Hand-over after the visit: bag palletizing robot

The customer builds and services bagging lines for rice and feed mills. At the end of each line two men still stack sacks by hand, and he can't keep them. He wants 60 machines a year, which his own fitters will install.

**The work**
- Woven sacks of 50 kg, about 700 mm long and 150 mm thick, filled width 350 or 400 mm. Changing width may take hand tools.
- Sacks arrive on his roller table: 50 mm rollers at 85 mm pitch, lying across the sack, with the gaps open from both long sides.
- Pallets are 1,200 x 1,000 mm and 150 mm high, stacked to 1,600 mm above the floor in interlocking layers. The pickup point is 1,500 mm from the pallet's middle.
- 250 sacks an hour, two shifts. Sacks land within 10 mm of the pattern and drop no more than 100 mm.

**The place**
- Floor space 4.1 x 3.5 m, headroom 3.7 m. Forklifts swing in from the front, so nothing fixed may stand on that side of the pallet.
- Mill floors are out by up to 15 mm over the machine's length. Drilling into the concrete is allowed.
- Under 2,000 kg, for his fork truck.
- Grain dust everywhere. His fence and gate switch close off the cell.

**Supply**
- 380 V three-phase, 5.2 kW, and air at 6 bar. The control cabinet, with drives, safety relay and air dump, is his; the machine must unplug from it.
- If power or air fails, the sack stays held and nothing sinks.

**Price and our shop**
Middle of the market: cost matters, but he pays for uptime. We are steel fabricators. Our own mill is too small for large frames, so those go to a hired portal mill, and sixty a year won't pay for casting tools.

## Design

**Leaving the forklift's side open**

Pickup to the farthest sack row is 1,500 + 425 = 1,925 mm. Across the pallet, sack centres spread over 650 mm. The fingers must work from just above a 150 mm pallet to over a 1,600 mm stack.

An overhead portal is the obvious layout, but its posts would stand on the forklift's side. I put one column on a low bed behind the pallet instead. The column travels along the bed, a cantilever beam rises on it, and a carriage runs out along the beam. The price is a bending load through every joint.

Travel is 2,480 mm between buffers. The limit switches trip 170 mm before each, and the software limits lie 20 mm inside them, which leaves 2,100 mm. The wrist reaches 870 to 1,870 mm from the column's axis inside its software limits. With the pallet's near edge at 900 mm, sack centres lie between 1,075 and 1,725 mm.

The beam is two 120 x 80 x 4 tubes with a 240 mm gap. One large tube would be simpler, but the wrist would hang beside it and twist it, or under it and cost height. Here the 190 mm wrist housing hangs in the gap. Carriage, gripper and sack come to about 143 kg, so 1,400 N acts 1,700 mm from the root. That is 2.4 kN m and 24 MPa in the tubes, before the beam's own weight. The sack alone bends the beam by 0.6 mm.

The column is a 250 x 450 box of 8 mm plate. Bought tube would save seams, but I need ribs inside, and those go in before the last side is closed. On the bed, size 35 rails stand 740 mm apart. The 2.7 kN m of carriage, gripper and sack about the column's axis adds 3.6 kN to one pair of blocks.

**Getting under a loose sack**

Suction leaks through woven cloth, and side clamps squeeze loose grain out of shape. I use two swinging jaws, each with eight 12 mm stainless fingers at 85 mm pitch, which pass through the 35 mm gaps between the rollers. If each finger carried its sixteenth of the sack at its tip, 31 N at 164 mm would give 30 MPa.

Shut, the fingers stand 388 mm apart inside. Moving each jaw's pillow blocks out by 30 mm, and its cylinder's fork the same way, makes that 448 mm. The blocks slide along slotted profiles, and the gripper plate has a further row of holes for the forks.

A 63 mm cylinder at 6 bar pushes with 1,870 N on a 68 mm lever: 127 N m. I estimate that a sack asks 33 N m for its weight and 17 more for each m/s². At the 2.5 m/s² I allow, that is about 76 N m. Sliding along the fingers sets this ramp; I put the slip point near 2.9 m/s², still to be tested.

The valve has two coils and stays where it is without current. A pilot check valve on each cylinder keeps the jaw shut if the air goes.

**Four axes on 5.2 kW**

Everything that travels weighs about 1,250 kg with a sack, so ramping takes 3,100 N. A 2 kW servo through 10:1 on a 36 mm pitch radius gives 6.4 x 10 x 0.96 / 0.036 = 1,700 N continuous and 5,100 N peak. As a root mean square over a cycle, the ramps ask about 1,200 N.

Lifting is harder. The lifted parts and a sack weigh about 363 kg, or 3,560 N, and a 2 kW drive at 20:1 holds only 2,500 N continuously. A bigger motor would break the power limit, so a 224 kg counterweight hangs behind the column on two roller chains. That leaves about 1,360 N with a sack.

I could have driven the chains from the head, but then the chains would hold the load. With a rack on the column, the brake acts straight on it: 12 x 20 / 0.048 = 5,000 N, enough even with the counterweight off.

Reach needs 143 x 2.5 = 360 N and has 730 N from 750 W. The wrist has 400 W through 100:1, and a crossed-roller ring carries the sack so that its reducer sees torque only. The four motors total 5.15 kW.

If a drive fails, travel hits its hydraulic absorber with 0.5 x 1,250 x 1.1² = 760 J of the 1,130 it can take. Over 75 mm that averages 10 kN, about twice what friction under the feet would hold at a coefficient of 0.3. Ballast would break the mass limit, so the bed is anchored: eight floor plates with two M20 concrete anchors each. A drive that kept pushing at its 5,100 N peak would add 380 J, just over the absorber's limit, so a power cut-off at the limit switch or a larger absorber has to go in.

**Frames larger than our mill**

At sixty a year, laser-cut plate and sawn tube in S235, welded and stress-relieved, beat anything that needs tooling. Hired milling is dear, so only what locates something is cut: pads under rails and racks, block seats, drive seats and the two bolted joints. The pads are welded on in short lengths, so that they don't bow the frame. Each has a milled shoulder to push the rail or rack against.

Small aluminium pieces, such as drive mounts and the wrist housing, fit our own machines. Rails, blocks, racks, reducers, motors, bearings, cylinders and cable chains are bought.

**Dust, oil and cables**

Bellows cover the bed and the column's front. A pump oils the eight large blocks and two pinions of saddle and slide. The beam's rails have wiped blocks with grease nipples, and its open rack is brushed by hand.

Cables plug in at one end of the bed and run through a chain to the saddle, up inside the column, and through two more chains to slide and carriage. The rail clamp's air tube comes back from the gripper's valve through the last of them. The tightest moving bend for the 9.5 mm power cables is the lift chain's, at 100 mm. Two hoses and the sensor trunk cross the wrist as a rolling loop in a pan.

**Putting it up**

The bed is levelled and anchored before its trays go on. Saddle, column, head and counterweight follow, then slide, chains, beam, carriage and gripper, with the bellows last. The rail clamp, held open with air, is run onto its rail between the slide's lower and upper blocks. Column and beam are squared on their bolts, and their dowel holes are then reamed through both plates.

Each rack drive leaves with its pinion after four screws, plus two mesh screws on travel. The lift drive is changed with the slide resting on its lower absorber.

**Against the brief**

- Payload 50 kg: met by the drives and jaws at the 2.5 m/s² ramp.
- Sack widths: met, 388 and 448 mm between fingers, and still 365 and 425 mm between the screw heads on the bars that carry them. Roller pitch: met.
- Pickup distance: met, 2,100 mm for 1,925.
- Stack height: met. At the top switch the opening fingers still clear 1,895 mm.
- Drop: met on a bare pallet, 67 to 85 mm at the lower switch. Beside a sack already laid it is missed: the opening fingers need room, and three 400 mm sacks fill the pallet's 1,200 mm. They must open above the 150 mm neighbour, and their tips swing 19 to 36 mm lower than the sack lies, so it falls 169 to 186 mm. Will the buyer take that, or pay for a gripper that lets go in less width?
- Rate: met by calculation. Four lifts of 1 m, two full traverses and two jaw strokes take 11.7 s, or about 300 an hour. Two-shift life is to be tested.
- Landing within 10 mm: to be tested, as sway and the sack decide it. So is how far the opening fingers push a neighbouring sack.
- Space: met, 3.68 m long, 3.1 m across with the open jaws turning, and 3.35 m high. The forklift's side has no posts.
- Floor: met, as the jack screws give 7 mm up and 12 mm down, 19 mm for the floor's 15.
- Mass: estimated at 1,540 kg overall, but about 1,770 kg summed by groups. Both pass; the first machine gets weighed.
- Supply: air at 6 bar and plugs to the cabinet are met. The motors' ratings add up to 5.15 kW before losses, and the 24 V loads take about 0.07 kW, so all at full rating would break the 5.2 kW. The controller needs a limit on their joint power, and the real draw is to be tested.
- Power or air failure: met at rest by brakes and, for as long as the trapped air lasts, by check valves; that time still needs a test. On the move, the travel brake alone slows a sack at 12 x 10 / 0.036 / 1,250 = 2.7 m/s², close to the slip point, so that is to be tested. The travel drive leaves its motor open when power goes, so that it doesn't brake as well. Emergency stops at full force would slide the sack off: travel's peak force gives 5,100 / 1,250 = 4.1 m/s², and the reach's rated force alone 730 / 143 = 5.1 m/s². After the stop button or the gate, the drives are therefore set to 3,100 and 360 N, the same 2.5 m/s² as in planned moves, and the travel brake falls in at standstill. With 10 ms to react, travel stops in 0.25 m and reach in 0.17 m, and the safety relay cuts the torque after 0.5 s. The software limits of both lie 20 mm inside the switches. A limit switch still stops its axis at peak force, as it has only 170 or 40 mm; that can cost the sack, but only once the controller has failed. Without power the reach misses, as it has no brake. Its shorted motor can brake too hard, and resistors that hold it to 360 N at full speed would let it run 143 x 0.9² / 360 = 0.32 m, twice the ramp's 0.16 m. How to stop it softly in that length has to be worked out. So has the lift's stop on the way up: brake and imbalance put 6,360 N on 587 kg, or 10.8 m/s² without the rotor's inertia, and above 9.8 the sack leaves the fingers. The shorted motor adds to that, so the lift may need a weaker brake and an open motor. A broken lift reducer would leave the slide without its brake, so a spring-shut, air-released clamp sits on a column rail. It holds 4,000 N, more than the 3,560 N of the lifted parts and a sack, and shuts when the gate opens or air fails. With the gate shut and the air on it stays open, so it doesn't catch a slide that breaks loose at work; there only the fence protects people. A throttle delays the clamp until the brake has stopped the slide, as both together could toss the sack off the fingers; that delay is to be tested.
- Dust: to be tested on the open beam, the counterweight's rails and the lift chains. Grain dust can also explode, and no motor or switch is specified for that yet; the buyer must name the cell's zone.
- Cost: not costed, so a mid-market price isn't shown; the sum is still to be done.

Two more weaknesses stay open. Near the bed the controller must keep the lift up and the wrist square, or the open jaws strike it; that keep-out zone must be programmed before the first run. And nothing holds the sack down from above, so the gentle ramp has to. If the sack slips in the test, the gripper needs a hold-down.

The model that follows doesn't have a soft stop for the reach without power yet. I won't release it before that is in, the other open points are settled and the buyer has answered on the drop and the dust zone.

design.py (build123d, millimetres) builds the pieces and their assembly, and ends with product, the parts list, where each made piece names the folder of its shop programs. Its other words: bodies: what moves as one, the first standing still; joins: how the copies of a body hold; joints: a tree, each at 0 in the pose drawn; stops: copies that meet at the end of a range; loops: pins that close a linkage; couples: gears, screws, belts and cables; cables: drawn only; order: each copy with the way it comes from, and how far; show: about six seconds of the product at work; stands: false if it is held, hung or bolted down; mounted: what a wall, door or bench holds; slings: cloth or cord fast to two bodies; yearly: how many are made in a year; spec: the ratings, loads, sizes and flows of such a product; drives: what moves each axis; tools: tool points with their payload; tolerances: datums, sizes and fits that matter, by piece. Part 1 of 5:

FILE: design.py
"""Travelling-column bag palletizer: travel along the bed (y), lift (z), reach (x), a wrist and two air-driven jaws."""

import math
from collections import defaultdict, namedtuple
from contextlib import contextmanager
from functools import cache

from build123d import *


X, Y, Z = Vector(1, 0, 0), Vector(0, 1, 0), Vector(0, 0, 1)
LOW = (Align.CENTER, Align.CENTER, Align.MIN)
HIGH = (Align.CENTER, Align.CENTER, Align.MAX)
SIDES = (-1, 1)

# ---------------------------------------------------------------- standard parts

PITCH = {4: 0.7, 5: 0.8, 6: 1, 8: 1.25, 10: 1.5, 12: 1.75, 16: 2, 20: 2.5}
CLEARANCE = {4: 4.5, 5: 5.5, 6: 6.6, 8: 9, 10: 11, 12: 13.5, 16: 17.5, 20: 22}
COUNTERBORE = {5: 9.5, 6: 11, 8: 15, 10: 18}
CAP_HEAD = {4: (7, 3), 5: (8.5, 4), 6: (10, 5), 8: (13, 6), 10: (16, 8), 16: (24, 14)}  # ISO 4762: diameter, key
BUTTON_HEAD = {5: (9.5, 2.75, 3), 6: (10.5, 3.3, 4), 8: (14, 4.4, 5)}  # ISO 7380: diameter, height, key
HEXAGON = {12: (18, 7.5, 10.8), 16: (24, 10, 14.8), 20: (30, 12.5, 18)}  # across flats, ISO 4017 head, ISO 4032 nut
WASHER = {6: (6.4, 12, 1.6), 8: (8.4, 16, 1.6), 10: (10.5, 20, 2), 12: (13, 24, 2.5), 16: (17, 30, 3)}  # ISO 7089
HEAVY_WASHER, LOCK_WASHER = (8.4, 21, 4), (6.1, 11.8, 1.6)  # DIN 7349, DIN 127
TERMINAL_T, TERMINAL_BARREL, TERMINAL_L = 1, 5.6, 19
THIN_NUT_H = {12: 6, 16: 8}  # ISO 4035
KEY_W, KEY_H, KEY_L, KEY_SEAT, KEY_TOP = 8, 7, 32, 4, 15.8  # DIN 6885 A on a shaft of 25
KEY_PROUD = {6: 2.5, 10: 3}  # how far a DIN 6885 key of that width stands out of its shaft
SHAFT_D = 25  # bright bar h9, whose tolerance gives the clearance in its H7 bores
DOWEL_D, DOWEL_L, DOWEL_GRIP = 12, 36, 0.03  # a hole that keeps a dowel is reamed that much under
G14_D, G38_D, PIPE_PITCH = 13.16, 16.66, 1.337  # G1/4 and G3/8 pipe threads

Guide = namedtuple("Guide", "size width height waist pitch screw head sink top gap block_w body_w flange block_l steel_l holes_l holes_w thread deep port")
GUIDE_35 = Guide(35, 34, 29, 25, 80, 8, 14, 12, 48, 7.5, 100, 68, 18, 112.4, 80, 62, 82, 10, 18, 39)
GUIDE_25 = Guide(25, 23, 22, 16.6, 60, 6, 11, 9, 40, 5.5, 48, 48, 10, 84, 58, 35, 35, 6, 8, 31)
Rack = namedtuple("Rack", "module width pitch_height hole_height hole_pitch screw sink")
RACK_3, RACK_2 = Rack(3, 29, 26, 9, 125, 8, 9), Rack(2, 24, 22, 8, 120, 6, 7)
BACKLASH = 0.2

# Servo motors: flange, spigot, bolt circle, screw, flange thickness, shaft, shaft length, case length, rotor, encoder length, plug thread
Motor = namedtuple("Motor", "square spigot circle screw flange shaft shaft_l length rotor encoder_l plug")
MOTOR_130 = Motor(130, 110, 145, 8, 12, 22, 40, 150, 76, 40, 22)
MOTOR_80 = Motor(80, 70, 90, 6, 8, 19, 32, 105, 46, 30, 12)
MOTOR_60 = Motor(60, 50, 70, 5, 7, 14, 28, 90, 32, 40, 12)
BRAKE_L = 55
# Planetary reducers: body, length to the adapter, adapter length, spigot, bolt circle, screw, collar, its height, shaft, shaft length, key, motor
Reducer = namedtuple("Reducer", "body length adapter spigot circle screw collar collar_h shaft shaft_l key motor ratio angled")
TRAVEL_REDUCER = Reducer(120, 85, 55, 90, 108, 8, 45, 18, 32, 60, 10, MOTOR_130, 10, False)  # with taper roller bearings for an overhung pinion
LIFT_REDUCER = TRAVEL_REDUCER._replace(length=120, ratio=20)
REACH_REDUCER = Reducer(90, 85, 45, 68, 80, 6, 30, 13, 22, 50, 6, MOTOR_80, 10, True)
WRIST_REDUCER = Reducer(80, 110, 40, 60, 70, 6, 25, 6, 20, 40, 0, MOTOR_60, 100, False)  # plain shaft
SPIGOT_H = 4
Pinion = namedtuple("Pinion", "rack teeth start hub hub_start reducer")
TRAVEL_PINION = Pinion(RACK_3, 24, 18, 56, 47, TRAVEL_REDUCER)
LIFT_PINION = Pinion(RACK_3, 32, 18, 56, 47, LIFT_REDUCER)
REACH_PINION = Pinion(RACK_2, 30, 26, 42, 13, REACH_REDUCER)
PINION_HUB_L, PINION_GRIP = 13, 0.03  # each pinion is shrunk on over its key

BUFFER_D, BUFFER_H, BUFFER_PLATE, BUFFER_THREAD, BUFFER_STUD = 50, 40, 3, 10, 12
# Hydraulic shock absorbers: thread, stroke, length of the body, rod and button beyond it, rod, button, ring nut, its height, joules a stroke
Absorber = namedtuple("Absorber", "thread stroke body out rod button nut nut_h joules")
TRAVEL_ABSORBER, LIFT_ABSORBER = Absorber(45, 75, 145, 101, 15, 35, 57, 9.5, 1130), Absorber(33, 50, 108, 81, 10, 25, 38, 6.5, 330)
ABSORBER_PITCH, ABSORBER_NOSE, ABSORBER_PLAY = 1.5, 25, 1  # the body stands ABSORBER_NOSE out of its stop
SWITCH_D, SWITCH_L, SWITCH_TAIL, SWITCH_GAP = 12, 85, 10, 3
BOX_L, BOX_W, BOX_H, BOX_HOLES, BOX_EAR = 90, 36, 26, 106, 3  # sensor distribution box
FLAG_L, BED_FLAG_L, FLAG_W, FLAG_H = 120, 260, 30, 20  # a flag holds its switch to the end of the buffer's stroke
TRAVEL_LEAD, LIFT_LEAD, REACH_LEAD = 170, 60, 40  # each switch trips that far before its buffer
CLAMP_WAY, CLAMP_W, CLAMP_T, CLAMP_HOLES = (24, 8), 14, 3, 46  # saddle clamp for three lines of 8
METER_L, METER_W, METER_H, METER_HOLES, METER_PITCH, METER_OUT, METER_IN = 100, 16, 16, 84, 14, 30, 22  # oil distributor
OIL_THREAD, OIL_THREAD_L, OIL_UP, OIL_FITTING_L, NOZZLE_L = 6, 5.5, 8, 14, 32
NIPPLE_FLATS, NIPPLE_HEXAGON, NIPPLE_BEAD, NIPPLE_HEAD = 7, 3, 6.5, 7.5  # DIN 71412 A
FIT, LEAD_IN = 0.04, 0.5

# Bed, saddle, column, counterweight, slide and beam are welded and stress-relieved, and then milled and drilled on a hired portal mill.
# Rails and racks lie against a milled shoulder on pads, which are welded on in lengths so that they don't bow the frame.
# Pads: from length to length, how many in a row, width, height of the seat, height of the shoulder above it
Pad = namedtuple("Pad", "pitch count width seat lip")
PAD_T, LIGHT_PAD_T, PAD_GAP, SKIM = 20, 10, 4, 1  # SKIM is what the mill takes off a plate or pad
BED_PAD, COLUMN_PAD = Pad(560, 6, 60, PAD_T, 4), Pad(880, 3, 60, PAD_T, 4)
BED_RACK_PAD, COLUMN_RACK_PAD = Pad(750, 4, 40, PAD_T, 4), Pad(500, 4, 40, PAD_T, 4)
WEIGHT_PAD, BEAM_PAD, WIDE_PAD = Pad(780, 3, 40, LIGHT_PAD_T, 3), Pad(840, 2, 40, LIGHT_PAD_T, 3), Pad(840, 2, 80, LIGHT_PAD_T, 3)
BLOCK_SEAT, WEIGHT_BLOCK_SEAT = (110, 90, 10), (60, 70, 10)  # milled under each size 35 block and under the counterweight's blocks

# ---------------------------------------------------------------- ranges, from the pose as drawn

TRAVEL, LIFT, REACH, WRIST = (-2290, 190), (-740, 1080), (-520, 600), (-180, 180)

# ---------------------------------------------------------------- bed

BED_NEAR, BED_FAR, BED_HALF, BED_BOTTOM = -2900, 750, 430, 115
BED_L, BED_MID = BED_FAR - BED_NEAR, (BED_FAR + BED_NEAR) / 2
SIDE_TUBE_W, SIDE_TUBE_H, SIDE_TUBE_WALL = 100, 200, 5
BED_INSIDE, BED_TOP = BED_HALF - SIDE_TUBE_W, BED_BOTTOM + SIDE_TUBE_H
CROSS_W, CROSS_H, CROSS_WALL, CROSS_Z = 100, 60, 4, 130
END_PLATE_T = 15
FEET_Y = [-2450 + 1000 * k for k in range(4)]
LUG_L, LUG_W, LUG_T, ANCHOR_X, JACK_SPAN = 190, 220, 20, 475, 150
FLOOR_L, FLOOR_W, FLOOR_T, FLOOR_X, FLOOR_HOLE_X, FLOOR_HOLE_SPAN = 210, 240, 20, 515, 580, 160
ANCHOR_L, JACK_L = 150, 120
TRAVEL_MID = sum(TRAVEL) / 2
BED_RAIL_X, BED_RAIL_L, BED_RAIL_Z = 370, BED_PAD.pitch * BED_PAD.count, BED_TOP + PAD_T
TRAVEL_AXIS_Z, BED_RACK_TEETH = 295, (270, 48)  # teeth before and behind the pinion
RACK_PAD_BACK = 12  # from a rack's screws to the edge of its pad under the teeth
STOP_T, BED_STOP_Z, BED_STOP_LOW, BED_STOP_TOP, BED_STOP_W = 20, 323, 225, 357, 160  # on the middle line, against a cross tube, lower than the rails on which the bellows ride
BED_FLAG_X = -(BED_RAIL_X - BED_PAD.width / 2 - FLAG_W / 2)
TRAY_L, TRAY_W, TRAY_H, TRAY_T, TRAY_X, TRAY_JOINT, TRAY_STATION = 1680, 140, 50, 2, -520, -1120, 700
TRAY_ARM_L, TRAY_ARM_W, TRAY_ARM_T = 150, 60, 10
INLET_Y, INLET_W, INLET_H, INLET_T, INLET_Z = -2860, 180, 170, 6, 130  # connector plate
SOCKET_AT, SOCKET_CUT, SOCKET_HOLES, SOCKET_FLANGE = [(50, 70), (115, 70)], (35, 66), (32, 83), (43, 93)  # size 10 B
AIR_INLET_AT, EARTH_AT = (158, 115), (50, 145)

# ---------------------------------------------------------------- saddle

PLATE_T = 20
FACED_T = PLATE_T - SKIM
SADDLE_HALF, SADDLE_L, SADDLE_BLOCK_Y, SADDLE_SWITCH_Y = 440, 740, 260, 130
SADDLE_Z = BED_RAIL_Z + GUIDE_35.top - SKIM
SADDLE_TOP = SADDLE_Z + PLATE_T
SKIRT_H, SKIRT_T = 60, 10
STRIKER_W, STRIKER_H = 60, 58
SADDLE_STRIKER_W, SADDLE_STRIKER_H, SADDLE_STRIKER_Y = 580, 80, SADDLE_BLOCK_Y  # each striker runs across the saddle as its rib
DRIVE_L, DRIVE_W, DRIVE_T, DRIVE_BOSS, DRIVE_POT, DRIVE_SCREWS = 220, 140, 15, 140, 124, (184, 100)
DRIVE_FACE = DRIVE_T + FACED_T  # the reducer stands that deep in its mount
DRIVE_H = DRIVE_FACE + DRIVE_T
DRIVE_WINDOW, DRIVE_SLOT_L = (DRIVE_BOSS + 10, DRIVE_W + 10, 5), 17  # the slots set the mesh
DRIVE_SEAT = (DRIVE_L + 10, DRIVE_W + 10, 10)  # milled under each mount, so that the pinion stands square to its rack
HANGER_W, HANGER_H, MESH_SCREW_SPAN = 240, 182, 120  # two screws from the saddle's top carry the travel drive and set its mesh
HANGER_X = BED_INSIDE - PAD_T - GUIDE_35.top - PLATE_T
DROP = (190, 380, 40)  # window under the column for the travel motor's cables
SADDLE_BOX_AT, SADDLE_EARTH_AT, SADDLE_METER_X = (-390, -150), (-360, 65), -200
SHELF_X, SHELF_Y, SHELF_W, SHELF_H, SHELF_T, SHELF_SCREW_X, SHELF_SCREW_SPAN = (-592, -400), 135, 150, 75, 5, -420, 90

# ---------------------------------------------------------------- column

COLUMN_D, COLUMN_W, COLUMN_WALL, COLUMN_TOP = 250, 450, 8, 3330
FOOT_Z = SADDLE_TOP - SKIM
COLUMN_Z = FOOT_Z + FACED_T
COLUMN_H = COLUMN_TOP - COLUMN_Z
FRONT, SIDE = COLUMN_D / 2, COLUMN_W / 2
HEEL_X, HEEL_H = -270, 430
COLUMN_RAIL_X = FRONT + PAD_T
SLIDE_X = COLUMN_RAIL_X + GUIDE_35.top - SKIM
FACE_X = SLIDE_X + PLATE_T  # the front of slide, foot and cap
FOOT_BACK, FOOT_HALF, FOOT_R, SEAT_PLAY = -310, 320, 32, 1
FOOT_BOLTS = [(x, s * 280) for x in (-280, -170, -60, 60, 170) for s in SIDES] + [(-280, s * 110) for s in SIDES]
FOOT_DOWELS = [(-225, -280), (115, 280)]
CAP_BACK, COVER_HALF = -160, 240
SIDE_GUSSET_W, SIDE_GUSSET_H, GUSSET_T, GUSSET_TOE = 80, 240, 10, 12
RIB_Z, RIB_WINDOW = (1150, 2300), (150, 340)
ENTRY_W, ENTRY_H, ENTRY_R, ENTRY_Z = 180, 80, 20, 480  # cable window in the back
EXIT_D, EXIT_Z = 100, 1790  # cable hole in the far side
HATCH, HATCH_COVER, HATCH_SCREWS, HATCH_T = (150, 200, 30), (200, 240, 10), (176, 180), 2  # in the back, for the hand that leads the cables out
GROMMET_T, GROMMET_LIP = 2, 3
COLUMN_RAIL_Y, COLUMN_RAIL_L, COLUMN_RAIL_MID = 160, COLUMN_PAD.pitch * COLUMN_PAD.count, 1840
COLUMN_RACK_TEETH = (88, 124)
COLUMN_STOP_Y, COLUMN_STOP_L, COLUMN_STOP_W, COLUMN_STOP_OUT = 65, 56, 74, 27
COLUMN_FLAG_Y = -(COLUMN_RAIL_Y - COLUMN_PAD.width / 2 - FLAG_W / 2)
WEIGHT_RAIL_Y, WEIGHT_RAIL_L, WEIGHT_RAIL_MID = 150, WEIGHT_PAD.pitch * WEIGHT_PAD.count, 2060
PUMP_Z, PUMP_W, PUMP_D, PUMP_H, PUMP_HOLES = 580, 110, 90, 200, 130
BRACKET_L, BRACKET_W, BRACKET_T, BRACKET_REACH = 175, 105, 6, 120

# ---------------------------------------------------------------- head and counterweight

HEAD_Z, HEAD_X, IDLER_X, CHAIN_Y = 3215, 85, -236, 295
CHAIN_PITCH, CHAIN_ROLLER, CHAIN_PIN, CHAIN_PLATE, CHAIN_INSIDE, SPROCKET_TEETH = 19.05, 12.07, 5.72, (16, 1.8), 15.8, 16  # 12B-1
SPROCKET_R = CHAIN_PITCH / 2 / math.sin(math.pi / SPROCKET_TEETH)
SPROCKET_OD, SPROCKET_T, SPROCKET_HUB, SPROCKET_HUB_L = 106, 11, 60, 24
IDLER_W, IDLER_RACE = 18, 28
HEAD_SHAFT_L, HEAD_KEY_Y, HEAD_CLEAR_D = 610, 283, 32
UNIT_L, UNIT_W, UNIT_BOLTS, UNIT_HOLE, UNIT_FLANGE, UNIT_H, UNIT_MID = 130, 68, 99, 16, 14, 27, 16  # UCFL205
INSERT_SEAT, INSERT_OUTER_W, INSERT_RIM, INSERT_L, INSERT_SHORT, INSERT_GRUB = 52, 17, 33.7, 34.1, 14.3, 5
ARM_X, ARM_DROP, ARM_Y, ARM_R = -80, 100, 320, 35
ARM_SPACER_D, IDLER_SPACER_D, IDLER_SPACER_BORE = 50, 25, 16.5
DOUBLER_W, DOUBLER_H, DOUBLER_T, DOUBLER_Z = 210, 230, 20, 3185
WEIGHT_X = -FRONT - LIGHT_PAD_T - GUIDE_25.top + SKIM
WEIGHT_Z, WEIGHT_H, WEIGHT_HALF, WEIGHT_T = 2020, 540, 265, 10
WEIGHT_DEPTH, WEIGHT_FLARE, WEIGHT_FLARE_H = 152, 225, 270
WEIGHT_BLOCKS_Z, WEIGHT_LUG_Z = (2075, 2300), 2260
WEIGHT_REST_Z = WEIGHT_Z - LIFT[1] - LIFT_ABSORBER.stroke - 10  # the counterweight stands here while its chains are off
WEIGHT_FLOOR_T, WEIGHT_COVER_T, WEIGHT_COVER_FOOT, WEIGHT_COVER_SCREWS = 15, 2, 30, 400
SLAB_L, SLAB_W, SLAB_T, SLABS, SLAB_OUT, SLAB_RODS, ROD_L = 490, 120, 40, 9, 82, 300, 420
CHAIN_LUG_W, CHAIN_LUG_T, CHAIN_LUG_END = 56, 15, 25
ANCHOR_THREAD_L, ANCHOR_UP, ANCHOR_EYE, ANCHOR_PIN = 80, 40, 30, 22

# ---------------------------------------------------------------- slide and beam

SLIDE_Z, SLIDE_L, SLIDE_BLOCK_Z, SLIDE_LUG_Z = 1670, SADDLE_L, 300, 1770
LIFT_AXIS_Z, SLIDE_SWITCH_Z, SLIDE_BOX_AT, SLIDE_EARTH_AT = 1860, (1735, 1865), (-165, 1810), (205, 1900)  # switches, box and earth
SLIDE_STRIKERS_Z, SLIDE_METER_AT, SLIDE_OIL_AT, SLIDE_NOZZLE_Z = (1390, SLIDE_Z + SLIDE_L / 2), (60, 1640), (100, 1760), 1985
RAIL_CLAMP_Z, CLAMP_TUBE_AT = 1570, (135, 1735)  # the clamp on the far column rail, and where its air tube passes the slide
BEAM_Z, BEAM_H, BEAM_TUBE_W, BEAM_WALL, BEAM_HALF, BEAM_TIP = 1490, 120, 80, 4, 200, 2100
ROOT_X = FACE_X - SKIM
BEAM_ROOT, BEAM_TOP = ROOT_X + FACED_T, BEAM_Z + BEAM_H
ROOT_HALF, ROOT_LOW, ROOT_HIGH = 215, 1325, 1700
ROOT_BOLTS = [(y, 1660) for y in (-150, -50, 50, 150)] + [(y, 1365) for y in (-75, 0, 75)]
ROOT_DOWELS = [(s * 75, 1450) for s in SIDES]
BEAM_GUSSET_L, BEAM_GUSSET_H, BEAM_GUSSET_Y = 430, 155, 185
TIP_T, TIP_TOP = 12, 1710
TIE_EAR_W, TIE_TOP = 80, 1700
BEAM_RAIL_Y, BEAM_RAIL_L, WIDE_PAD_Y, BEAM_RACK_TEETH = 170, BEAM_PAD.pitch * BEAM_PAD.count, -148, (121, 146)
BEAM_RAIL_Z = BEAM_TOP + LIGHT_PAD_T

# ---------------------------------------------------------------- carriage and wrist, about the wrist's axis

WRIST_X = 1330
CARRIAGE_Z = BEAM_RAIL_Z + GUIDE_25.top
CARRIAGE_TOP = CARRIAGE_Z + FACED_T
CARRIAGE_BACK, CARRIAGE_FRONT, CARRIAGE_BLOCKS = -360, 130, (-250, 90)
TONGUE_X, TONGUE_W = -400, 80  # it meets the inner buffer, and keeps the reach motor off the tie
CARRIAGE_SWITCHES, CARRIAGE_SWITCH_Y = (-300, -200), 129
CARRIAGE_WAY_AT, CARRIAGE_WAY = (-150, 35), (50, 90, 20)
CARRIAGE_BOX_AT, VALVE_AT, CARRIAGE_EARTH_AT = (-290, -70), (-277, 50), (-190, 185)  # box and earth
VALVE_L, VALVE_W, VALVE_H, VALVE_HOLES = 76, 35, 22, (40, 24)
REACH_AT = (-160, -72)
CRADLE_L, CRADLE_FRONT, CRADLE_BACK, CRADLE_FLOOR, CRADLE_WALL, CRADLE_STEP = 120, -40, 46, 12, 20, -24
CRADLE_H = GUIDE_25.top + REACH_PINION.start
CRADLE_SCREWS, CRADLE_SLOT_L = [(s * (CRADLE_L - CRADLE_WALL) / 2, y) for s in SIDES for y in (-10, 32)], 14
HOUSING_D, HOUSING_BORE, HOUSING_PILOT, HOUSING_PILOT_H, HOUSING_PLAY, HOUSING_CIRCLE = 190, 140, 150, 5, 0.2, 170
HOUSING_FLAT, HOUSING_CLAMP_Z, SKIRT_BORE = 90, 1505, 167
RING_BORE, RING_OD, RING_W, RING_PITCH, RING_ROLLER = 80, 165, 22, 124, 6  # crossed-roller ring
RING_INNER_CIRCLE, RING_OUTER_CIRCLE, RING_SCREWS, RING_SINK = 97, 148, 10, 5.4
TOOL_Z, TOOL_D, TOOL_T, TOOL_CIRCLE, TOOL_RECESS, TOOL_RECESS_H, TOOL_PIN = 1425, 125, 35, 100, 63, 6, 8  # ISO 9409-1-100-6-M8
TOOL_LAND, TOOL_LAND_H, TOOL_PILOT_H, TOOL_HUB, TOOL_L, TOOL_WEB, TOOL_WEB_BORE = 112, 3, 15, 74, 102, 3, 26
LOCK_D, LOCK_L, LOCK_SCREWS, LOCK_CIRCLE, LOCK_SLIT = 47, 20, 8, 34, 2  # keyless locking assembly 20 x 47
RING_Z = TOOL_Z + TOOL_T
HOUSING_Z, HOUSING_ROOM, HOUSING_FLOOR, WRIST_FACE_Z = TOOL_Z + 4, 132, 10, 1545
DISC_T, DISC_BORE, DISC_SEAT = 10.8, 25, 5

# ---------------------------------------------------------------- gripper, about the wrist's axis

PALM_L, PALM_W, PALM_T, PALM_R = 500, 440, 15, 20
PALM_Z = TOOL_Z - PALM_T
PROFILE_L, PROFILE_W, PROFILE_H, PROFILE_Y, PROFILE_SCREWS = 620, 45, 90, 195, (-150, -50, 50, 150)
SLOT_MOUTH, SLOT_LIP, SLOT_W, SLOT_FLAT, SLOT_DEPTH, PROFILE_CORE = 10, 4, 20, 10, 14, 10
PROFILE_Z = PALM_Z - PROFILE_H
BLOCK_H, BLOCK_L, BLOCK_W, BLOCK_BOLTS, BLOCK_FOOT, BLOCK_TOP, BLOCK_BODY = 36.5, 140, 38, 105, 15, 71, 23  # UCP205
JAW_X, JAW_Z, JAW_OPEN = 125, PROFILE_Z - BLOCK_H, 32
JAW_SHAFT_L, JAW_ARM_Y, JAW_ARM_T, JAW_HUB_R = 560, 255, 15, 28
JAW_ARM_W, JAW_ELBOW, JAW_ARM_L, JAW_ELBOW_R = 30, 80, 235, 45
FINGERS, FINGER_PITCH, FINGER_D, FINGER_OUT, FINGER_DROP, FINGER_FOOT, FINGER_BEND, FINGER_R = 8, 85, 12, 75, 375, 165, 84, 25
HOLDER_W, HOLDER_T, HOLDER_TOP, HOLDER_L, HOLDER_SLOT = 45, 6, 105, 150, 30
BAR_L, BAR_W, BAR_T, BAR_DROPS = 640, 25, 10, (120, 205)
JAW_ARM_IN = FINGER_OUT - HOLDER_T / 2
LEVER_R, LEVER_T, LEVER_EYE, LEVER_EYE_T, LEVER_STEP, LEVER_SHUT, PIN_D = 72, 25, 18, 15.5, 36, 20, 16
CYLINDER_Y, BORE, STROKE, CYLINDER_E, CYLINDER_L, CYLINDER_CAP, CYLINDER_TG = 95, 63, 50, 75, 171, 40.5, 56.5  # ISO 15552
CYLINDER_COLLAR, CYLINDER_NOSE, ROD_D, ROD_OUT, ROD_THREAD, ROD_PITCH, ROD_THREAD_L = 45, 27, 20, 37, 16, 1.5, 32
EYE_OUT, EYE_W, EYE_PLATE = 32, 39.8, 11  # ISO 15552 MP4, whose lug is 40 -0.2/-0.6
CLEVIS_L, CLEVIS_W, CLEVIS_GAP = 64, 32, 16.2  # ISO 8140
CYLINDER_SHUT = EYE_OUT + CYLINDER_L + ROD_OUT + THIN_NUT_H[ROD_THREAD] + CLEVIS_L  # pin to pin, drawn in
TAIL_X = JAW_X - STROKE / 2 - CYLINDER_SHUT
TAIL_Z = JAW_Z + 67.5
FORK_BACK, FORK_FRONT, FORK_W, FORK_NOSE, FORK_GAP, FORK_SLOT = -34, 16, 70, 18, 40.2, 40
FORK_PITCH = 30
FORK_H = PALM_Z - TAIL_Z + FORK_NOSE
# Two hoses and the sensor trunk cross the wrist as a rolling loop in a pan, between the housing and the pan's rim.
PAN_R, PAN_H, PAN_T, PAN_BEND, PAN_BORE, PAN_CIRCLE = 185, 32, 2, 4, 128, 150
HOSE_HOLE_D, HOSE_HOLE_AT, CLAMP_R, CLAMP_TURN, GRIPPER_BOX_X = 40, (-150, 10), 148, 218, 150

# ---------------------------------------------------------------- bellows and cable chains

BELLOWS_H, PLEAT, CLOTH, BELLOWS_SINK, BED_FOLDS, COLUMN_FOLDS = 78, 25, 2, 2, 42, 32
FOLD_W = 40  # from ridge to valley; at the end of its stroke a bellows is drawn out to four fifths of its cloth
FRAME_T, FRAME_BAND, FRAME_FLANGE, FRAME_SCREW_IN = 1.5, 28, 18, 7.5
FRAME_SCREWS = {SADDLE_HALF: (-390, -130, 130, 390), COVER_HALF: (-160, 0, 160)}
LINK_H, LINK_PITCH, LINK_WALL, LINK_BAR, END_LINK, END_HOLES, LANE = 35, 46, 2, 18, 50, 30, 10
TRAVEL_CHAIN_W, TRAVEL_CHAIN_R, TRAVEL_LOOP_Y, TRAVEL_END_Y = 112, 120, 345, 150
TRAVEL_CHAIN_Z = SADDLE_TOP + SHELF_T + LINK_H / 2
TRAY_Z = TRAVEL_CHAIN_Z - 2 * TRAVEL_CHAIN_R - LINK_H / 2 - TRAY_T
TRAVEL_START_Y = TRAY_JOINT + TRAY_L / 2 - TRAY_STATION - END_LINK / 2
LIFT_CHAIN_W, LIFT_CHAIN_R, LIFT_LOOP_Z, LIFT_START_Z, LIFT_END_Z = 92, 100, 1065, 1690, 1975
LIFT_CHAIN_Y, LIFT_CHAIN_X = SIDE + BRACKET_REACH, FACE_X + BRACKET_T + LINK_H / 2
REACH_CHAIN_W, REACH_CHAIN_R, REACH_CHAIN_Y, REACH_LOOP_X, REACH_END_X = 72, 88, 165, 1600, 1230
REACH_START_X, REACH_START_Z, REACH_SAG = FACE_X + BRACKET_REACH - END_LINK / 2, 1852, (950, 1830)
REACH_CHAIN_Z = CARRIAGE_TOP + LINK_H / 2


# ================================================================ features that many pieces share

Holes = namedtuple("Holes", "kind d points along depth through screw sink pitch lead", defaults=[0])


def at(point, up=Z, ahead=None):
    """A place whose z points up and whose x points ahead."""
    return Plane(origin=point, x_dir=ahead, z_dir=up).location


def grid(length, width, middle=(0, 0)):
    return [(middle[0] + a * length / 2, middle[1] + b * width / 2) for a in SIDES for b in SIDES]


def circle(d, count, start=0):
    turns = [math.radians(start + 360 * k / count) for k in range(count)]
    return [(d / 2 * math.cos(t), d / 2 * math.sin(t)) for t in turns]


def row(length, pitch, y=0, middle=0):
    count = int((length - pitch / 2) // pitch) + 1
    return [(middle + (k - (count - 1) / 2) * pitch, y) for k in range(count)]


def on(z, points):
    return [(x, y, z) for x, y in points]


def clear(screw, points, depth, along=-Z, sink=0):
    """Clearance holes for that screw, counterbored sink deep."""
    return Holes("plain", CLEARANCE[screw], points, along, depth, True, screw, sink, 0)


def plain(d, points, depth, along=-Z):
    return Holes("plain", d, points, along, depth, True, 0, 0, 0)


def tapped(screw, points, depth, along=-Z, through=True, pitch=None):
    return Holes("tap", screw, points, along, depth, through, screw, 0, pitch or PITCH[screw])


def reamed(d, points, depth, along=-Z, through=True, lead=0):
    """Reamed holes, their mouths countersunk lead deep."""
    return Holes("ream", d, points, along, depth, through, 0, 0, 0, lead)


def pilot_hole(holes):
    """The drill that goes ahead of tap or reamer, and how deep its full diameter runs in a blind hole."""
    if holes.kind == "tap":
        return round(holes.d - holes.pitch + 0.01, 1), holes.depth + 2 * holes.pitch
    if holes.kind == "ream":
        return round(holes.d) - (0.2 if holes.d <= 13 else 0.5), holes.depth + 0.5
    return holes.d, holes.depth


def drill(patterns):
    """Cuts patterns of holes in the piece that is being built."""
    for holes in patterns.values():
        mouths = [at(point, holes.along) for point in holes.points]
        with Locations(*mouths):
            Cylinder(holes.d / 2, holes.depth, align=LOW, mode=Mode.SUBTRACT)
            if holes.sink:
                Cylinder(COUNTERBORE[holes.screw] / 2, holes.sink, align=LOW, mode=Mode.SUBTRACT)
            if holes.lead:
                Cone(holes.d / 2 + holes.lead, holes.d / 2 - holes.lead, 2 * holes.lead, align=LOW, mode=Mode.SUBTRACT)
        if not holes.through:
            d, depth = pilot_hole(holes)
            with Locations(*mouths):
                Cylinder(d / 2, depth, align=LOW, mode=Mode.SUBTRACT)
            with Locations(*[mouth * Pos(0, 0, depth) for mouth in mouths]):
                Cone(d / 2, 0, 0.3 * d, align=LOW, mode=Mode.SUBTRACT)


def outline(*corners):
    """A sketch of a polygon."""
    with BuildSketch(mode=Mode.PRIVATE) as sketch:
        Polygon(*corners, align=None)
    face = sketch.sketch.face()
    return face if face.normal_at().Z > 0 else -face


def span(x0, x1, y0, y1, radius=0):
    """A sketch of a rectangle between its edges."""
    with BuildSketch(mode=Mode.PRIVATE) as sketch:
        with Locations(((x0 + x1) / 2, (y0 + y1) / 2)):
            RectangleRounded(x1 - x0, y1 - y0, radius) if radius else Rectangle(x1 - x0, y1 - y0)
    return sketch.sketch


def half_section(*corners):
    """The sketch that a round piece is revolved from: radius and height of each corner."""
    return Plane.XZ * outline(*corners)


def bent_section(middle_line, t):
    """The section of a sheet along its middle line in x and z, with square bends of inside radius t."""
    points = [Vector(*p) for p in middle_line]
    ways = [(b - a).normalized() for a, b in zip(points, points[1:])]
    lefts = [Z.cross(way) * (t / 2) for way in ways]
    steps = [lefts[0], *[a + b for a, b in zip(lefts, lefts[1:])], lefts[-1]]
    face = outline(*[p + s for p, s in zip(points, steps)], *[p - s for p, s in zip(points[::-1], steps[::-1])])
    for k in range(1, len(points) - 1):
        inward = steps[k] * ways[k - 1].cross(ways[k]).Z
        for corner, radius in ((points[k] + inward, t), (points[k] - inward, 2 * t)):
            face = face.fillet_2d(radius, [face.vertices().sort_by_distance(corner)[0]])
    return Plane.XZ * face


def flat_bar(length, width, height, holes=None):
    """A sawn bar along x that lies on z = 0."""
    with BuildPart() as bar:
        Box(length, width, height, align=LOW)
        drill(holes or {})
    return bar.part


def box_tube(length, width, height, wall, holes=None):
    """A sawn cold-formed tube along x that lies on z = 0."""
    with BuildPart() as tube:
        with BuildSketch(Plane.YZ):
            with Locations((0, height / 2)):
                RectangleRounded(width, height, 2 * wall)
                RectangleRounded(width - 2 * wall, height - 2 * wall, wall, mode=Mode.SUBTRACT)
        extrude(amount=length / 2, both=True)
        drill(holes or {})
    return tube.part


def bush(outside, bore, length):
    with BuildPart() as part:
        Cylinder(outside / 2, length, align=LOW)
        chamfer(part.edges().filter_by(GeomType.CIRCLE), LEAD_IN)
        Cylinder(bore / 2, length, align=LOW, mode=Mode.SUBTRACT)
    return part.part


def keyed_shaft(length, seats):
    """Bright bar along x with seats for parallel keys on top."""
    with BuildPart() as shaft:
        Cylinder(SHAFT_D / 2, length, rotation=(0, 90, 0))
        chamfer(shaft.edges().filter_by(GeomType.CIRCLE), 2 * LEAD_IN)
        with BuildSketch(Plane.XY.offset(SHAFT_D / 2)):
            with Locations(*[(x, 0) for x in seats]):
                SlotOverall(KEY_L, KEY_W)
        extrude(amount=-KEY_SEAT, mode=Mode.SUBTRACT)
    return shaft.part


def keyway(top, width, depth, turn=0):
    """Cuts a keyway along z, toward x turned by that angle."""
    with Locations(Rot(0, 0, turn)):
        Box(top, width, depth, align=(Align.MIN, Align.CENTER, Align.MIN), mode=Mode.SUBTRACT)


def lead_in(d, z, way=1):
    """Chamfers the mouth, at that height, of a bore about z that runs up (1) or down (-1) from it."""
    with Locations(at((0, 0, z), way * Z)):
        Cone(d / 2 + LEAD_IN, d / 2 - LEAD_IN, 2 * LEAD_IN, align=LOW, mode=Mode.SUBTRACT)


def pad_holes(pad, screw, pitch, y=0):
    return tapped(screw, on(pad.seat, row(pad.pitch, pitch, y)), pad.seat)


def guide_pad(pad, shoulder, holes):
    """One length of a pad, along x; its shoulder stands between two values of y."""
    half = (pad.pitch - PAD_GAP) / 2
    with BuildPart() as bar:
        extrude(span(-half, half, -pad.width / 2, pad.width / 2), pad.seat)
        extrude(span(-half, half, *shoulder), pad.seat + pad.lip)
        drill(holes)
    return bar.part


def rail_pad_features(pad, guide):
    return pad, (-pad.width / 2, -guide.width / 2), {"rail": pad_holes(pad, guide.screw, guide.pitch)}


def rack_pad_features(pad, rack):
    line = pad.width / 2 - RACK_PAD_BACK
    return pad, (-pad.width / 2, line - rack.hole_height), {"rack": pad_holes(pad, rack.screw, rack.hole_pitch, line)}


def block_seats(blocks, seat=BLOCK_SEAT):
    """Mills a seat for each guide block into the underside."""
    with BuildSketch(mode=Mode.PRIVATE) as seats:
        with Locations(*blocks):
            RectangleRounded(*seat)
    extrude(seats.sketch, SKIM, mode=Mode.SUBTRACT)


def rack_length(rack, teeth):
    return sum(teeth) * math.pi * rack.module


def rack_middle(rack, teeth):
    """How far the rack's middle lies past its pinion."""
    return (teeth[1] - teeth[0]) / 2 * math.pi * rack.module


def pitch_radius(pinion):
    return pinion.rack.module * pinion.teeth / 2


def rack_screw_line(pinion):
    """From a pinion's axis to the screws of its rack."""
    return pitch_radius(pinion) + pinion.rack.pitch_height - pinion.rack.hole_height


def block_screws(guide, blocks, lengthwise_x):
    sizes = (guide.holes_l, guide.holes_w) if lengthwise_x else (guide.holes_w, guide.holes_l)
    return [point for block in blocks for point in grid(*sizes, block)]


def earth_hole(point):
    """A blind thread for an earth screw; its seat is left bare."""
    return tapped(6, point, 11, through=False)


def meter_holes(x, y):
    """Blind threads in the underside for an oil distributor that lies along y."""
    return tapped(5, [(x, y + s * METER_HOLES / 2, 0) for s in SIDES], 11, Z, through=False)


def nozzle_hole(x, y):
    return tapped(OIL_THREAD, [(x, y, 0)], 8, Z, through=False)


def edge_holes(points, along):
    """Blind M5 threads in the edge of a plate."""
    return tapped(5, points, 11, along, through=False)


# ================================================================ bed

def make_side_tube():
    return box_tube(BED_L, SIDE_TUBE_W, SIDE_TUBE_H, SIDE_TUBE_WALL)


CROSS_HOLES = {"vent": plain(8, [(0, 0, 0)], CROSS_WALL, Z)}  # in the underside


def make_cross_tube():
    return box_tube(2 * BED_INSIDE, CROSS_W, CROSS_H, CROSS_WALL, CROSS_HOLES)


END_PLATE_H = SADDLE_TOP - BED_BOTTOM
END_PLATE_HOLES = {"frame": edge_holes([(x, END_PLATE_H, END_PLATE_T / 2) for x in FRAME_SCREWS[SADDLE_HALF]], -Y),
                   "vents": plain(12, on(END_PLATE_T, [(s * (BED_HALF - SIDE_TUBE_W / 2), 30) for s in SIDES]), END_PLATE_T)}


def make_end_plate():
    with BuildPart() as plate:
        extrude(span(-SADDLE_HALF, SADDLE_HALF, 0, END_PLATE_H), END_PLATE_T)
        drill(END_PLATE_HOLES)
    return plate.part


BED_PAD_FEATURES, BED_RACK_PAD_FEATURES = rail_pad_features(BED_PAD, GUIDE_35), rack_pad_features(BED_RACK_PAD, RACK_3)


def make_bed_rail_pad():
    return guide_pad(*BED_PAD_FEATURES)


def make_bed_rack_pad():
    return guide_pad(*BED_RACK_PAD_FEATURES)


FOOT_LUG_HOLES = {"anchor": clear(20, [(ANCHOR_X - BED_INSIDE, 0, LUG_T)], LUG_T),
                  "jacks": tapped(20, on(LUG_T, [(ANCHOR_X - BED_INSIDE, s * JACK_SPAN / 2) for s in SIDES]), LUG_T)}


def make_foot_lug():
    with BuildPart() as lug:
        extrude(span(0, LUG_L, -LUG_W / 2, LUG_W / 2, 10), LUG_T)
        drill(FOOT_LUG_HOLES)
    return lug.part


FLOOR_PLATE_HOLES = {"anchor": tapped(20, [(ANCHOR_X - FLOOR_X, 0, FLOOR_T)], FLOOR_T),
                     "floor": clear(20, on(FLOOR_T, [(FLOOR_HOLE_X - FLOOR_X, s * FLOOR_HOLE_SPAN / 2) for s in SIDES]), FLOOR_T)}  # for M20 concrete anchors


def make_floor_plate():
    with BuildPart() as plate:
        with BuildSketch():
            RectangleRounded(FLOOR_L, FLOOR_W, 10)
        extrude(amount=FLOOR_T)
        drill(FLOOR_PLATE_HOLES)
    return plate.part


def stop_plate(absorber, *edges):
    """A plate about the hole of its shock absorber."""
    with BuildPart() as stop:
        with BuildSketch():
            add(span(*edges))
            Circle((absorber.thread + ABSORBER_PLAY) / 2, mode=Mode.SUBTRACT)
        extrude(amount=STOP_T)
    return stop.part


def make_bed_stop():
    return stop_plate(TRAVEL_ABSORBER, -BED_STOP_W / 2, BED_STOP_W / 2, BED_STOP_LOW - BED_STOP_Z, BED_STOP_TOP - BED_STOP_Z)


def make_bed_flag():
    return flat_bar(BED_FLAG_L, FLAG_W, FLAG_H)


def make_switch_flag():
    return flat_bar(FLAG_L, FLAG_W, FLAG_H)


TRAY_ARM_HOLES = {"tray": tapped(5, on(TRAY_ARM_T, grid(END_HOLES, END_HOLES, (-BED_HALF - TRAY_X - TRAY_ARM_L / 2, 0))), TRAY_ARM_T)}


def make_tray_arm():
    return flat_bar(TRAY_ARM_L, TRAY_ARM_W, TRAY_ARM_T, TRAY_ARM_HOLES)


TRAY_LINE = [((TRAY_T - TRAY_W) / 2, TRAY_H), ((TRAY_T - TRAY_W) / 2, TRAY_T / 2), ((TRAY_W - TRAY_T) / 2, TRAY_T / 2), ((TRAY_W - TRAY_T) / 2, TRAY_H)]
TRAY_HOLES = {"arms": clear(5, on(TRAY_T, [p for s in SIDES for p in grid(END_HOLES, END_HOLES, (0, s * TRAY_STATION))]), TRAY_T)}


def make_cable_tray():
    with BuildPart() as tray:
        extrude(bent_section(TRAY_LINE, TRAY_T), TRAY_L / 2, both=True)
        drill(TRAY_HOLES)
    return tray.part


INLET_HOLES = {"sockets": tapped(4, on(INLET_T, [p for middle in SOCKET_AT for p in grid(*SOCKET_HOLES, middle)]), INLET_T),
               "air": tapped(G14_D, on(INLET_T, [AIR_INLET_AT]), INLET_T, pitch=PIPE_PITCH),
               "earth": tapped(6, on(INLET_T, [EARTH_AT]), INLET_T)}


def make_connector_plate():
    with BuildPart() as plate:
        with BuildSketch():
            add(span(0, INLET_W, 0, INLET_H))
            with Locations(*SOCKET_AT):
                RectangleRounded(*SOCKET_CUT, 4, mode=Mode.SUBTRACT)
        extrude(amount=INLET_T)
        drill(INLET_HOLES)
    return plate.part


FRAME_LINE = [(-BELLOWS_H, FRAME_T / 2), (FRAME_T / 2, FRAME_T / 2), (FRAME_T / 2, -FRAME_FLANGE)]


def frame_holes(half):
    return {"flange": clear(5, [(FRAME_T, y, -FRAME_T - FRAME_SCREW_IN) for y in FRAME_SCREWS[half]], FRAME_T, -X)}


def frame_opening(half):
    return span(-2 * BELLOWS_H, -FRAME_BAND, FRAME_BAND - half, half - FRAME_BAND, 5)


def bellows_frame(half):
    with BuildPart() as frame:
        extrude(bent_section(FRAME_LINE, FRAME_T), half, both=True)
        extrude(frame_opening(half), FRAME_T, mode=Mode.SUBTRACT)
        drill(frame_holes(half))
    return frame.part


def make_bed_bellows_frame():
    return bellows_frame(SADDLE_HALF)


def make_column_bellows_frame():
    return bellows_frame(COVER_HALF)


# ================================================================ saddle

SADDLE_BLOCKS = grid(2 * BED_RAIL_X, 2 * SADDLE_BLOCK_Y)
SHELF_SCREWS = [(SHELF_SCREW_X, SHELF_Y + s * SHELF_SCREW_SPAN / 2) for s in SIDES]
FOOT_SEAT = FOOT_BACK - SEAT_PLAY, FACE_X + SEAT_PLAY, -FOOT_HALF - SEAT_PLAY, FOOT_HALF + SEAT_PLAY, FOOT_R + SEAT_PLAY
TRAVEL_NOZZLE_X = BED_INSIDE - PAD_T - RACK_3.width / 2
SADDLE_HOLES = {"blocks": clear(10, on(PLATE_T, block_screws(GUIDE_35, SADDLE_BLOCKS, False)), PLATE_T),
                "column": tapped(16, on(FACED_T, FOOT_BOLTS), FACED_T),
                "dowels": reamed(DOWEL_D - DOWEL_GRIP, on(FACED_T, FOOT_DOWELS), FACED_T),
                "mesh": clear(8, on(PLATE_T, [(HANGER_X + SKIM - DRIVE_T / 2, s * MESH_SCREW_SPAN / 2) for s in SIDES]), PLATE_T, sink=9),
                "distributor": meter_holes(SADDLE_METER_X, 0),
                "nozzle": nozzle_hole(TRAVEL_NOZZLE_X, 0),
                "switches": tapped(SWITCH_D, on(PLATE_T, [(BED_FLAG_X, s * SADDLE_SWITCH_Y) for s in SIDES]), PLATE_T, pitch=1),
                "earth": earth_hole(on(PLATE_T, [SADDLE_EARTH_AT])),
                "shelf": tapped(8, on(PLATE_T, SHELF_SCREWS), PLATE_T),
                "box": tapped(5, on(PLATE_T, [(SADDLE_BOX_AT[0], SADDLE_BOX_AT[1] + s * BOX_HOLES / 2) for s in SIDES]), 11, through=False),
                "frames": tapped(5, on(PLATE_T, [(x, s * (SADDLE_L / 2 - FRAME_SCREW_IN)) for s in SIDES for x in FRAME_SCREWS[SADDLE_HALF]]), 11, through=False)}


def make_saddle_plate():
    with BuildPart() as plate:
        with BuildSketch():
            Rectangle(2 * SADDLE_HALF, SADDLE_L)
            RectangleRounded(*DROP, mode=Mode.SUBTRACT)
        extrude(amount=PLATE_T)
        block_seats(SADDLE_BLOCKS)
        extrude(Pos(0, 0, FACED_T) * span(*FOOT_SEAT), SKIM, mode=Mode.SUBTRACT)
        drill(SADDLE_HOLES)
    return plate.part


def make_skirt():
    return flat_bar(SADDLE_L, SKIRT_T, SKIRT_H)


def make_striker():
    return flat_bar(STRIKER_H, STRIKER_W, STOP_T)


def make_saddle_striker():
    return flat_bar(SADDLE_STRIKER_W, SADDLE_STRIKER_H, STOP_T)


HANGER_TOP = SADDLE_Z - TRAVEL_AXIS_Z
HANGER_SEAT = HANGER_TOP - HANGER_H, DRIVE_SEAT[1] / 2  # from the lower edge to just under the weld
HANGER_HOLES = {"drive": tapped(10, on(PLATE_T, grid(*DRIVE_SCREWS)), FACED_T)}


def make_drive_hanger():
    with BuildPart() as hanger:
        with BuildSketch():
            add(span(-HANGER_W / 2, HANGER_W / 2, HANGER_TOP - HANGER_H, HANGER_TOP))
            RectangleRounded(*DRIVE_WINDOW, mode=Mode.SUBTRACT)
        extrude(amount=PLATE_T)
        extrude(span(-HANGER_W / 2, HANGER_W / 2, *HANGER_SEAT), SKIM, mode=Mode.SUBTRACT)
        drill(HANGER_HOLES)
    return hanger.part


DRIVE_MOUNT_HOLES = {"reducer": clear(TRAVEL_REDUCER.screw, on(DRIVE_H, circle(TRAVEL_REDUCER.circle, 4, 45)), DRIVE_T, sink=8.5),
                     "mesh": tapped(8, [(s * MESH_SCREW_SPAN / 2, DRIVE_W / 2, DRIVE_T / 2) for s in SIDES], 18, -Y, through=False)}


def make_drive_mount():
    """Its boss reaches through a window, so that gearmotor and pinion come out with it after four screws."""
    with BuildPart() as mount:
        Box(DRIVE_L, DRIVE_W, DRIVE_T, align=LOW)
        Box(DRIVE_BOSS, DRIVE_W, DRIVE_H, align=LOW)
        Cylinder(DRIVE_POT / 2, DRIVE_FACE, align=LOW, mode=Mode.SUBTRACT)
        Cylinder(TRAVEL_REDUCER.spigot / 2, DRIVE_H, align=LOW, mode=Mode.SUBTRACT)
        lead_in(TRAVEL_REDUCER.spigot, DRIVE_FACE)
        with BuildSketch():
            with Locations(*grid(*DRIVE_SCREWS)):
                SlotOverall(DRIVE_SLOT_L, CLEARANCE[10], rotation=90)
        extrude(amount=DRIVE_T, mode=Mode.SUBTRACT)
        drill(DRIVE_MOUNT_HOLES)
    return mount.part


SHELF_LINE = [(SHELF_X[0] - TRAY_X, SHELF_H), (SHELF_X[0] - TRAY_X, SHELF_T / 2), (SHELF_X[1] - TRAY_X, SHELF_T / 2)]
SHELF_HOLES = {"saddle": clear(8, on(SHELF_T, [(x - TRAY_X, y - SHELF_Y) for x, y in SHELF_SCREWS]), SHELF_T),
               "chain": tapped(5, on(SHELF_T, grid(END_HOLES, END_HOLES, (0, TRAVEL_END_Y + END_LINK / 2 - SHELF_Y))), SHELF_T)}


def make_chain_shelf():
    with BuildPart() as shelf:
        extrude(bent_section(SHELF_LINE, SHELF_T), SHELF_W / 2, both=True)
        drill(SHELF_HOLES)
    return shelf.part


# ================================================================ column

FOOT_HOLES = {"bolts": clear(16, on(FACED_T, FOOT_BOLTS), FACED_T),
              "dowels": reamed(DOWEL_D - DOWEL_GRIP, on(FACED_T, FOOT_DOWELS), FACED_T, lead=LEAD_IN),
              "frame": edge_holes([(FACE_X, y, FACED_T - FRAME_SCREW_IN) for y in FRAME_SCREWS[COVER_HALF]], -X)}


def make_column_foot():
    with BuildPart() as foot:
        with BuildSketch():
            add(span(FOOT_BACK, FACE_X, -FOOT_HALF, FOOT_HALF, FOOT_R))
            RectangleRounded(*DROP, mode=Mode.SUBTRACT)
        extrude(amount=FACED_T)
        drill(FOOT_HOLES)
    return foot.part


CAP_HOLES = {"frame": edge_holes([(FACE_X, y, FRAME_SCREW_IN) for y in FRAME_SCREWS[COVER_HALF]], -X)}


def make_column_cap():
    with BuildPart() as cap:
        extrude(span(CAP_BACK, FACE_X, -COVER_HALF, COVER_HALF, 5), PLATE_T)
        drill(CAP_HOLES)
    return cap.part


UNIT_SCREWS = [(HEAD_X, HEAD_Z + s * UNIT_BOLTS / 2) for s in SIDES]
ARM_SCREWS = [(ARM_X, HEAD_Z), (ARM_X, HEAD_Z - ARM_DROP)]


def column_side(cable_hole):
    with BuildPart() as side:
        with BuildSketch():
            add(outline((HEEL_X, 0), (FRONT, 0), (FRONT, COLUMN_H), (-FRONT, COLUMN_H), (-FRONT, HEEL_H), (HEEL_X, GUSSET_TOE)))
            for points, d in (([(HEAD_X, HEAD_Z)], HEAD_CLEAR_D), (UNIT_SCREWS, CLEARANCE[12]), (ARM_SCREWS, CLEARANCE[16])):
                with Locations(*[(x, z - COLUMN_Z) for x, z in points]):
                    Circle(d / 2, mode=Mode.SUBTRACT)
            if cable_hole:
                with Locations((0, EXIT_Z - COLUMN_Z)):
                    Circle(EXIT_D / 2, mode=Mode.SUBTRACT)
        extrude(amount=COLUMN_WALL)
    return side.part


def make_column_near_side():
    return column_side(False)


def make_column_far_side():
    return column_side(True)


INNER_D, INNER_W = COLUMN_D - 2 * COLUMN_WALL, COLUMN_W - 2 * COLUMN_WALL


def make_column_front():
    with BuildPart() as front:
        extrude(span(-INNER_W / 2, INNER_W / 2, 0, COLUMN_H), COLUMN_WALL)
    return front.part


BACK_HOLES = {"pump": tapped(6, on(COLUMN_WALL, [(s * PUMP_HOLES / 2, PUMP_Z + PUMP_H / 2 - COLUMN_Z) for s in SIDES]), COLUMN_WALL),
              "hatch": tapped(5, on(COLUMN_WALL, grid(*HATCH_SCREWS, (0, EXIT_Z - COLUMN_Z))), COLUMN_WALL)}

def make_column_back():
    with BuildPart() as back:
        with BuildSketch():
            add(span(-INNER_W / 2, INNER_W / 2, 0, COLUMN_H))
            with Locations((0, ENTRY_Z - COLUMN_Z)):
                RectangleRounded(ENTRY_W, ENTRY_H, ENTRY_R, mode=Mode.SUBTRACT)
            with Locations((0, EXIT_Z - COLUMN_Z)):
                RectangleRounded(*HATCH, mode=Mode.SUBTRACT)
        extrude(amount=COLUMN_WALL)
        drill(BACK_HOLES)
    return back.part


HATCH_HOLES = {"column": clear(5, on(HATCH_T, grid(*HATCH_SCREWS)), HATCH_T)}


def make_hatch_cover():
    with BuildPart() as cover:
        with BuildSketch():
            RectangleRounded(*HATCH_COVER)
        extrude(amount=HATCH_T)
        drill(HATCH_HOLES)
    return cover.part


def make_column_rib():
    with BuildPart() as rib:
        with BuildSketch():
            Rectangle(INNER_D, INNER_W)
            chamfer(vertices(), GUSSET_TOE)  # clears the corner seams
            RectangleRounded(*RIB_WINDOW, 30, mode=Mode.SUBTRACT)
        extrude(amount=COLUMN_WALL)
    return rib.part


def gusset(length, height):
    with BuildPart() as plate:
        extrude(outline((0, 0), (length, 0), (length, GUSSET_TOE), (GUSSET_TOE, height), (0, height)), GUSSET_T)
    return plate.part


def make_column_gusset():
    return gusset(SIDE_GUSSET_W, SIDE_GUSSET_H)


DOUBLER_HOLES = {"bearing": tapped(12, on(DOUBLER_T, [(x, z - DOUBLER_Z) for x, z in UNIT_SCREWS]), DOUBLER_T),
                 "arm": tapped(16, on(DOUBLER_T, [(x, z - DOUBLER_Z) for x, z in ARM_SCREWS]), DOUBLER_T)}


def make_head_doubler():
    with BuildPart() as doubler:
        with BuildSketch():
            RectangleRounded(DOUBLER_W, DOUBLER_H, 10)
            with Locations((HEAD_X + HEAD_CLEAR_D / 2, HEAD_Z - DOUBLER_Z)):
                SlotOverall(2 * HEAD_CLEAR_D, HEAD_CLEAR_D, mode=Mode.SUBTRACT)
        extrude(amount=DOUBLER_T)
        drill(DOUBLER_HOLES)
    return doubler.part


COLUMN_PAD_FEATURES, COLUMN_RACK_PAD_FEATURES = rail_pad_features(COLUMN_PAD, GUIDE_35), rack_pad_features(COLUMN_RACK_PAD, RACK_3)
WEIGHT_PAD_FEATURES = rail_pad_features(WEIGHT_PAD, GUIDE_25)


def make_column_rail_pad():
    return guide_pad(*COLUMN_PAD_FEATURES)


def make_column_rack_pad():
    return guide_pad(*COLUMN_RACK_PAD_FEATURES)


def make_weight_rail_pad():
    return guide_pad(*WEIGHT_PAD_FEATURES)


def make_column_stop():
    return stop_plate(LIFT_ABSORBER, -COLUMN_STOP_OUT, COLUMN_STOP_L - COLUMN_STOP_OUT, -COLUMN_STOP_W / 2, COLUMN_STOP_W / 2)


BRACKET_HOLES = {"chain": tapped(5, on(BRACKET_T, grid(END_HOLES, END_HOLES, (BRACKET_REACH, 0))), BRACKET_T)}


def make_chain_bracket():
    with BuildPart() as bracket:
        with BuildSketch():
            add(span(0, BRACKET_L, -BRACKET_W / 2, BRACKET_W / 2))
            fillet(vertices().group_by(Axis.X)[-1], 6)
        extrude(amount=BRACKET_T)
        drill(BRACKET_HOLES)
    return bracket.part


# ================================================================ head and counterweight

HEAD_KEYS = [s * HEAD_KEY_Y for s in SIDES]


def make_head_shaft():
    return keyed_shaft(HEAD_SHAFT_L, HEAD_KEYS)


IDLER_ARM_HOLES = {"column": clear(16, [(0, 0, PLATE_T), (0, -ARM_DROP, PLATE_T)], PLATE_T),
                   "idler": tapped(16, [(IDLER_X - ARM_X, 0, PLATE_T)], PLATE_T)}


def make_idler_arm():
    with BuildPart() as arm:
        with BuildSketch():
            SlotCenterPoint(((IDLER_X - ARM_X) / 2, 0), (0, 0), 2 * ARM_R)
            SlotCenterPoint((0, -ARM_DROP / 2), (0, 0), 2 * ARM_R)
            fillet(vertices().sort_by_distance((-ARM_R, -ARM_R))[0], ARM_R)
        extrude(amount=PLATE_T)
        drill(IDLER_ARM_HOLES)
    return arm.part


ARM_SPACER_L, IDLER_SPACER_L = ARM_Y - SIDE, ARM_Y - CHAIN_Y - IDLER_W / 2


def make_arm_spacer():
    return bush(ARM_SPACER_D, CLEARANCE[16], ARM_SPACER_L)


def make_idler_spacer():
    return bush(IDLER_SPACER_D, IDLER_SPACER_BORE, IDLER_SPACER_L)


WEIGHT_INSIDE = WEIGHT_HALF - WEIGHT_T
WEIGHT_BLOCKS = [(s * WEIGHT_RAIL_Y, z - WEIGHT_Z) for s in SIDES for z in WEIGHT_BLOCKS_Z]
WEIGHT_FRONT_HOLES = {"blocks": clear(6, on(WEIGHT_T, block_screws(GUIDE_25, WEIGHT_BLOCKS, False)), WEIGHT_T),
                      "cover": edge_holes([(s * WEIGHT_COVER_SCREWS / 2, WEIGHT_H, WEIGHT_T / 2) for s in SIDES], -Y)}


def make_weight_front():
    with BuildPart() as front:
        extrude(span(-WEIGHT_INSIDE, WEIGHT_INSIDE, 0, WEIGHT_H), WEIGHT_T)
        block_seats(WEIGHT_BLOCKS, WEIGHT_BLOCK_SEAT)
        drill(WEIGHT_FRONT_HOLES)
    return front.part


def make_weight_side():
    with BuildPart() as side:
        extrude(outline((0, 0), (0, WEIGHT_H), (-WEIGHT_DEPTH, WEIGHT_H), (-WEIGHT_DEPTH, WEIGHT_FLARE_H), (-WEIGHT_FLARE, WEIGHT_FLOOR_T), (-WEIGHT_FLARE, 0)), WEIGHT_T)
    return side.part


WEIGHT_FOOT_SCREW = WEIGHT_DEPTH + 18
WEIGHT_FLOOR_HOLES = {"rods": clear(16, on(WEIGHT_FLOOR_T, [(-SLAB_OUT, s * SLAB_RODS / 2) for s in SIDES]), WEIGHT_FLOOR_T),
                      "cover": tapped(5, on(WEIGHT_FLOOR_T, [(-WEIGHT_FOOT_SCREW, s * WEIGHT_COVER_SCREWS / 2) for s in SIDES]), WEIGHT_FLOOR_T)}
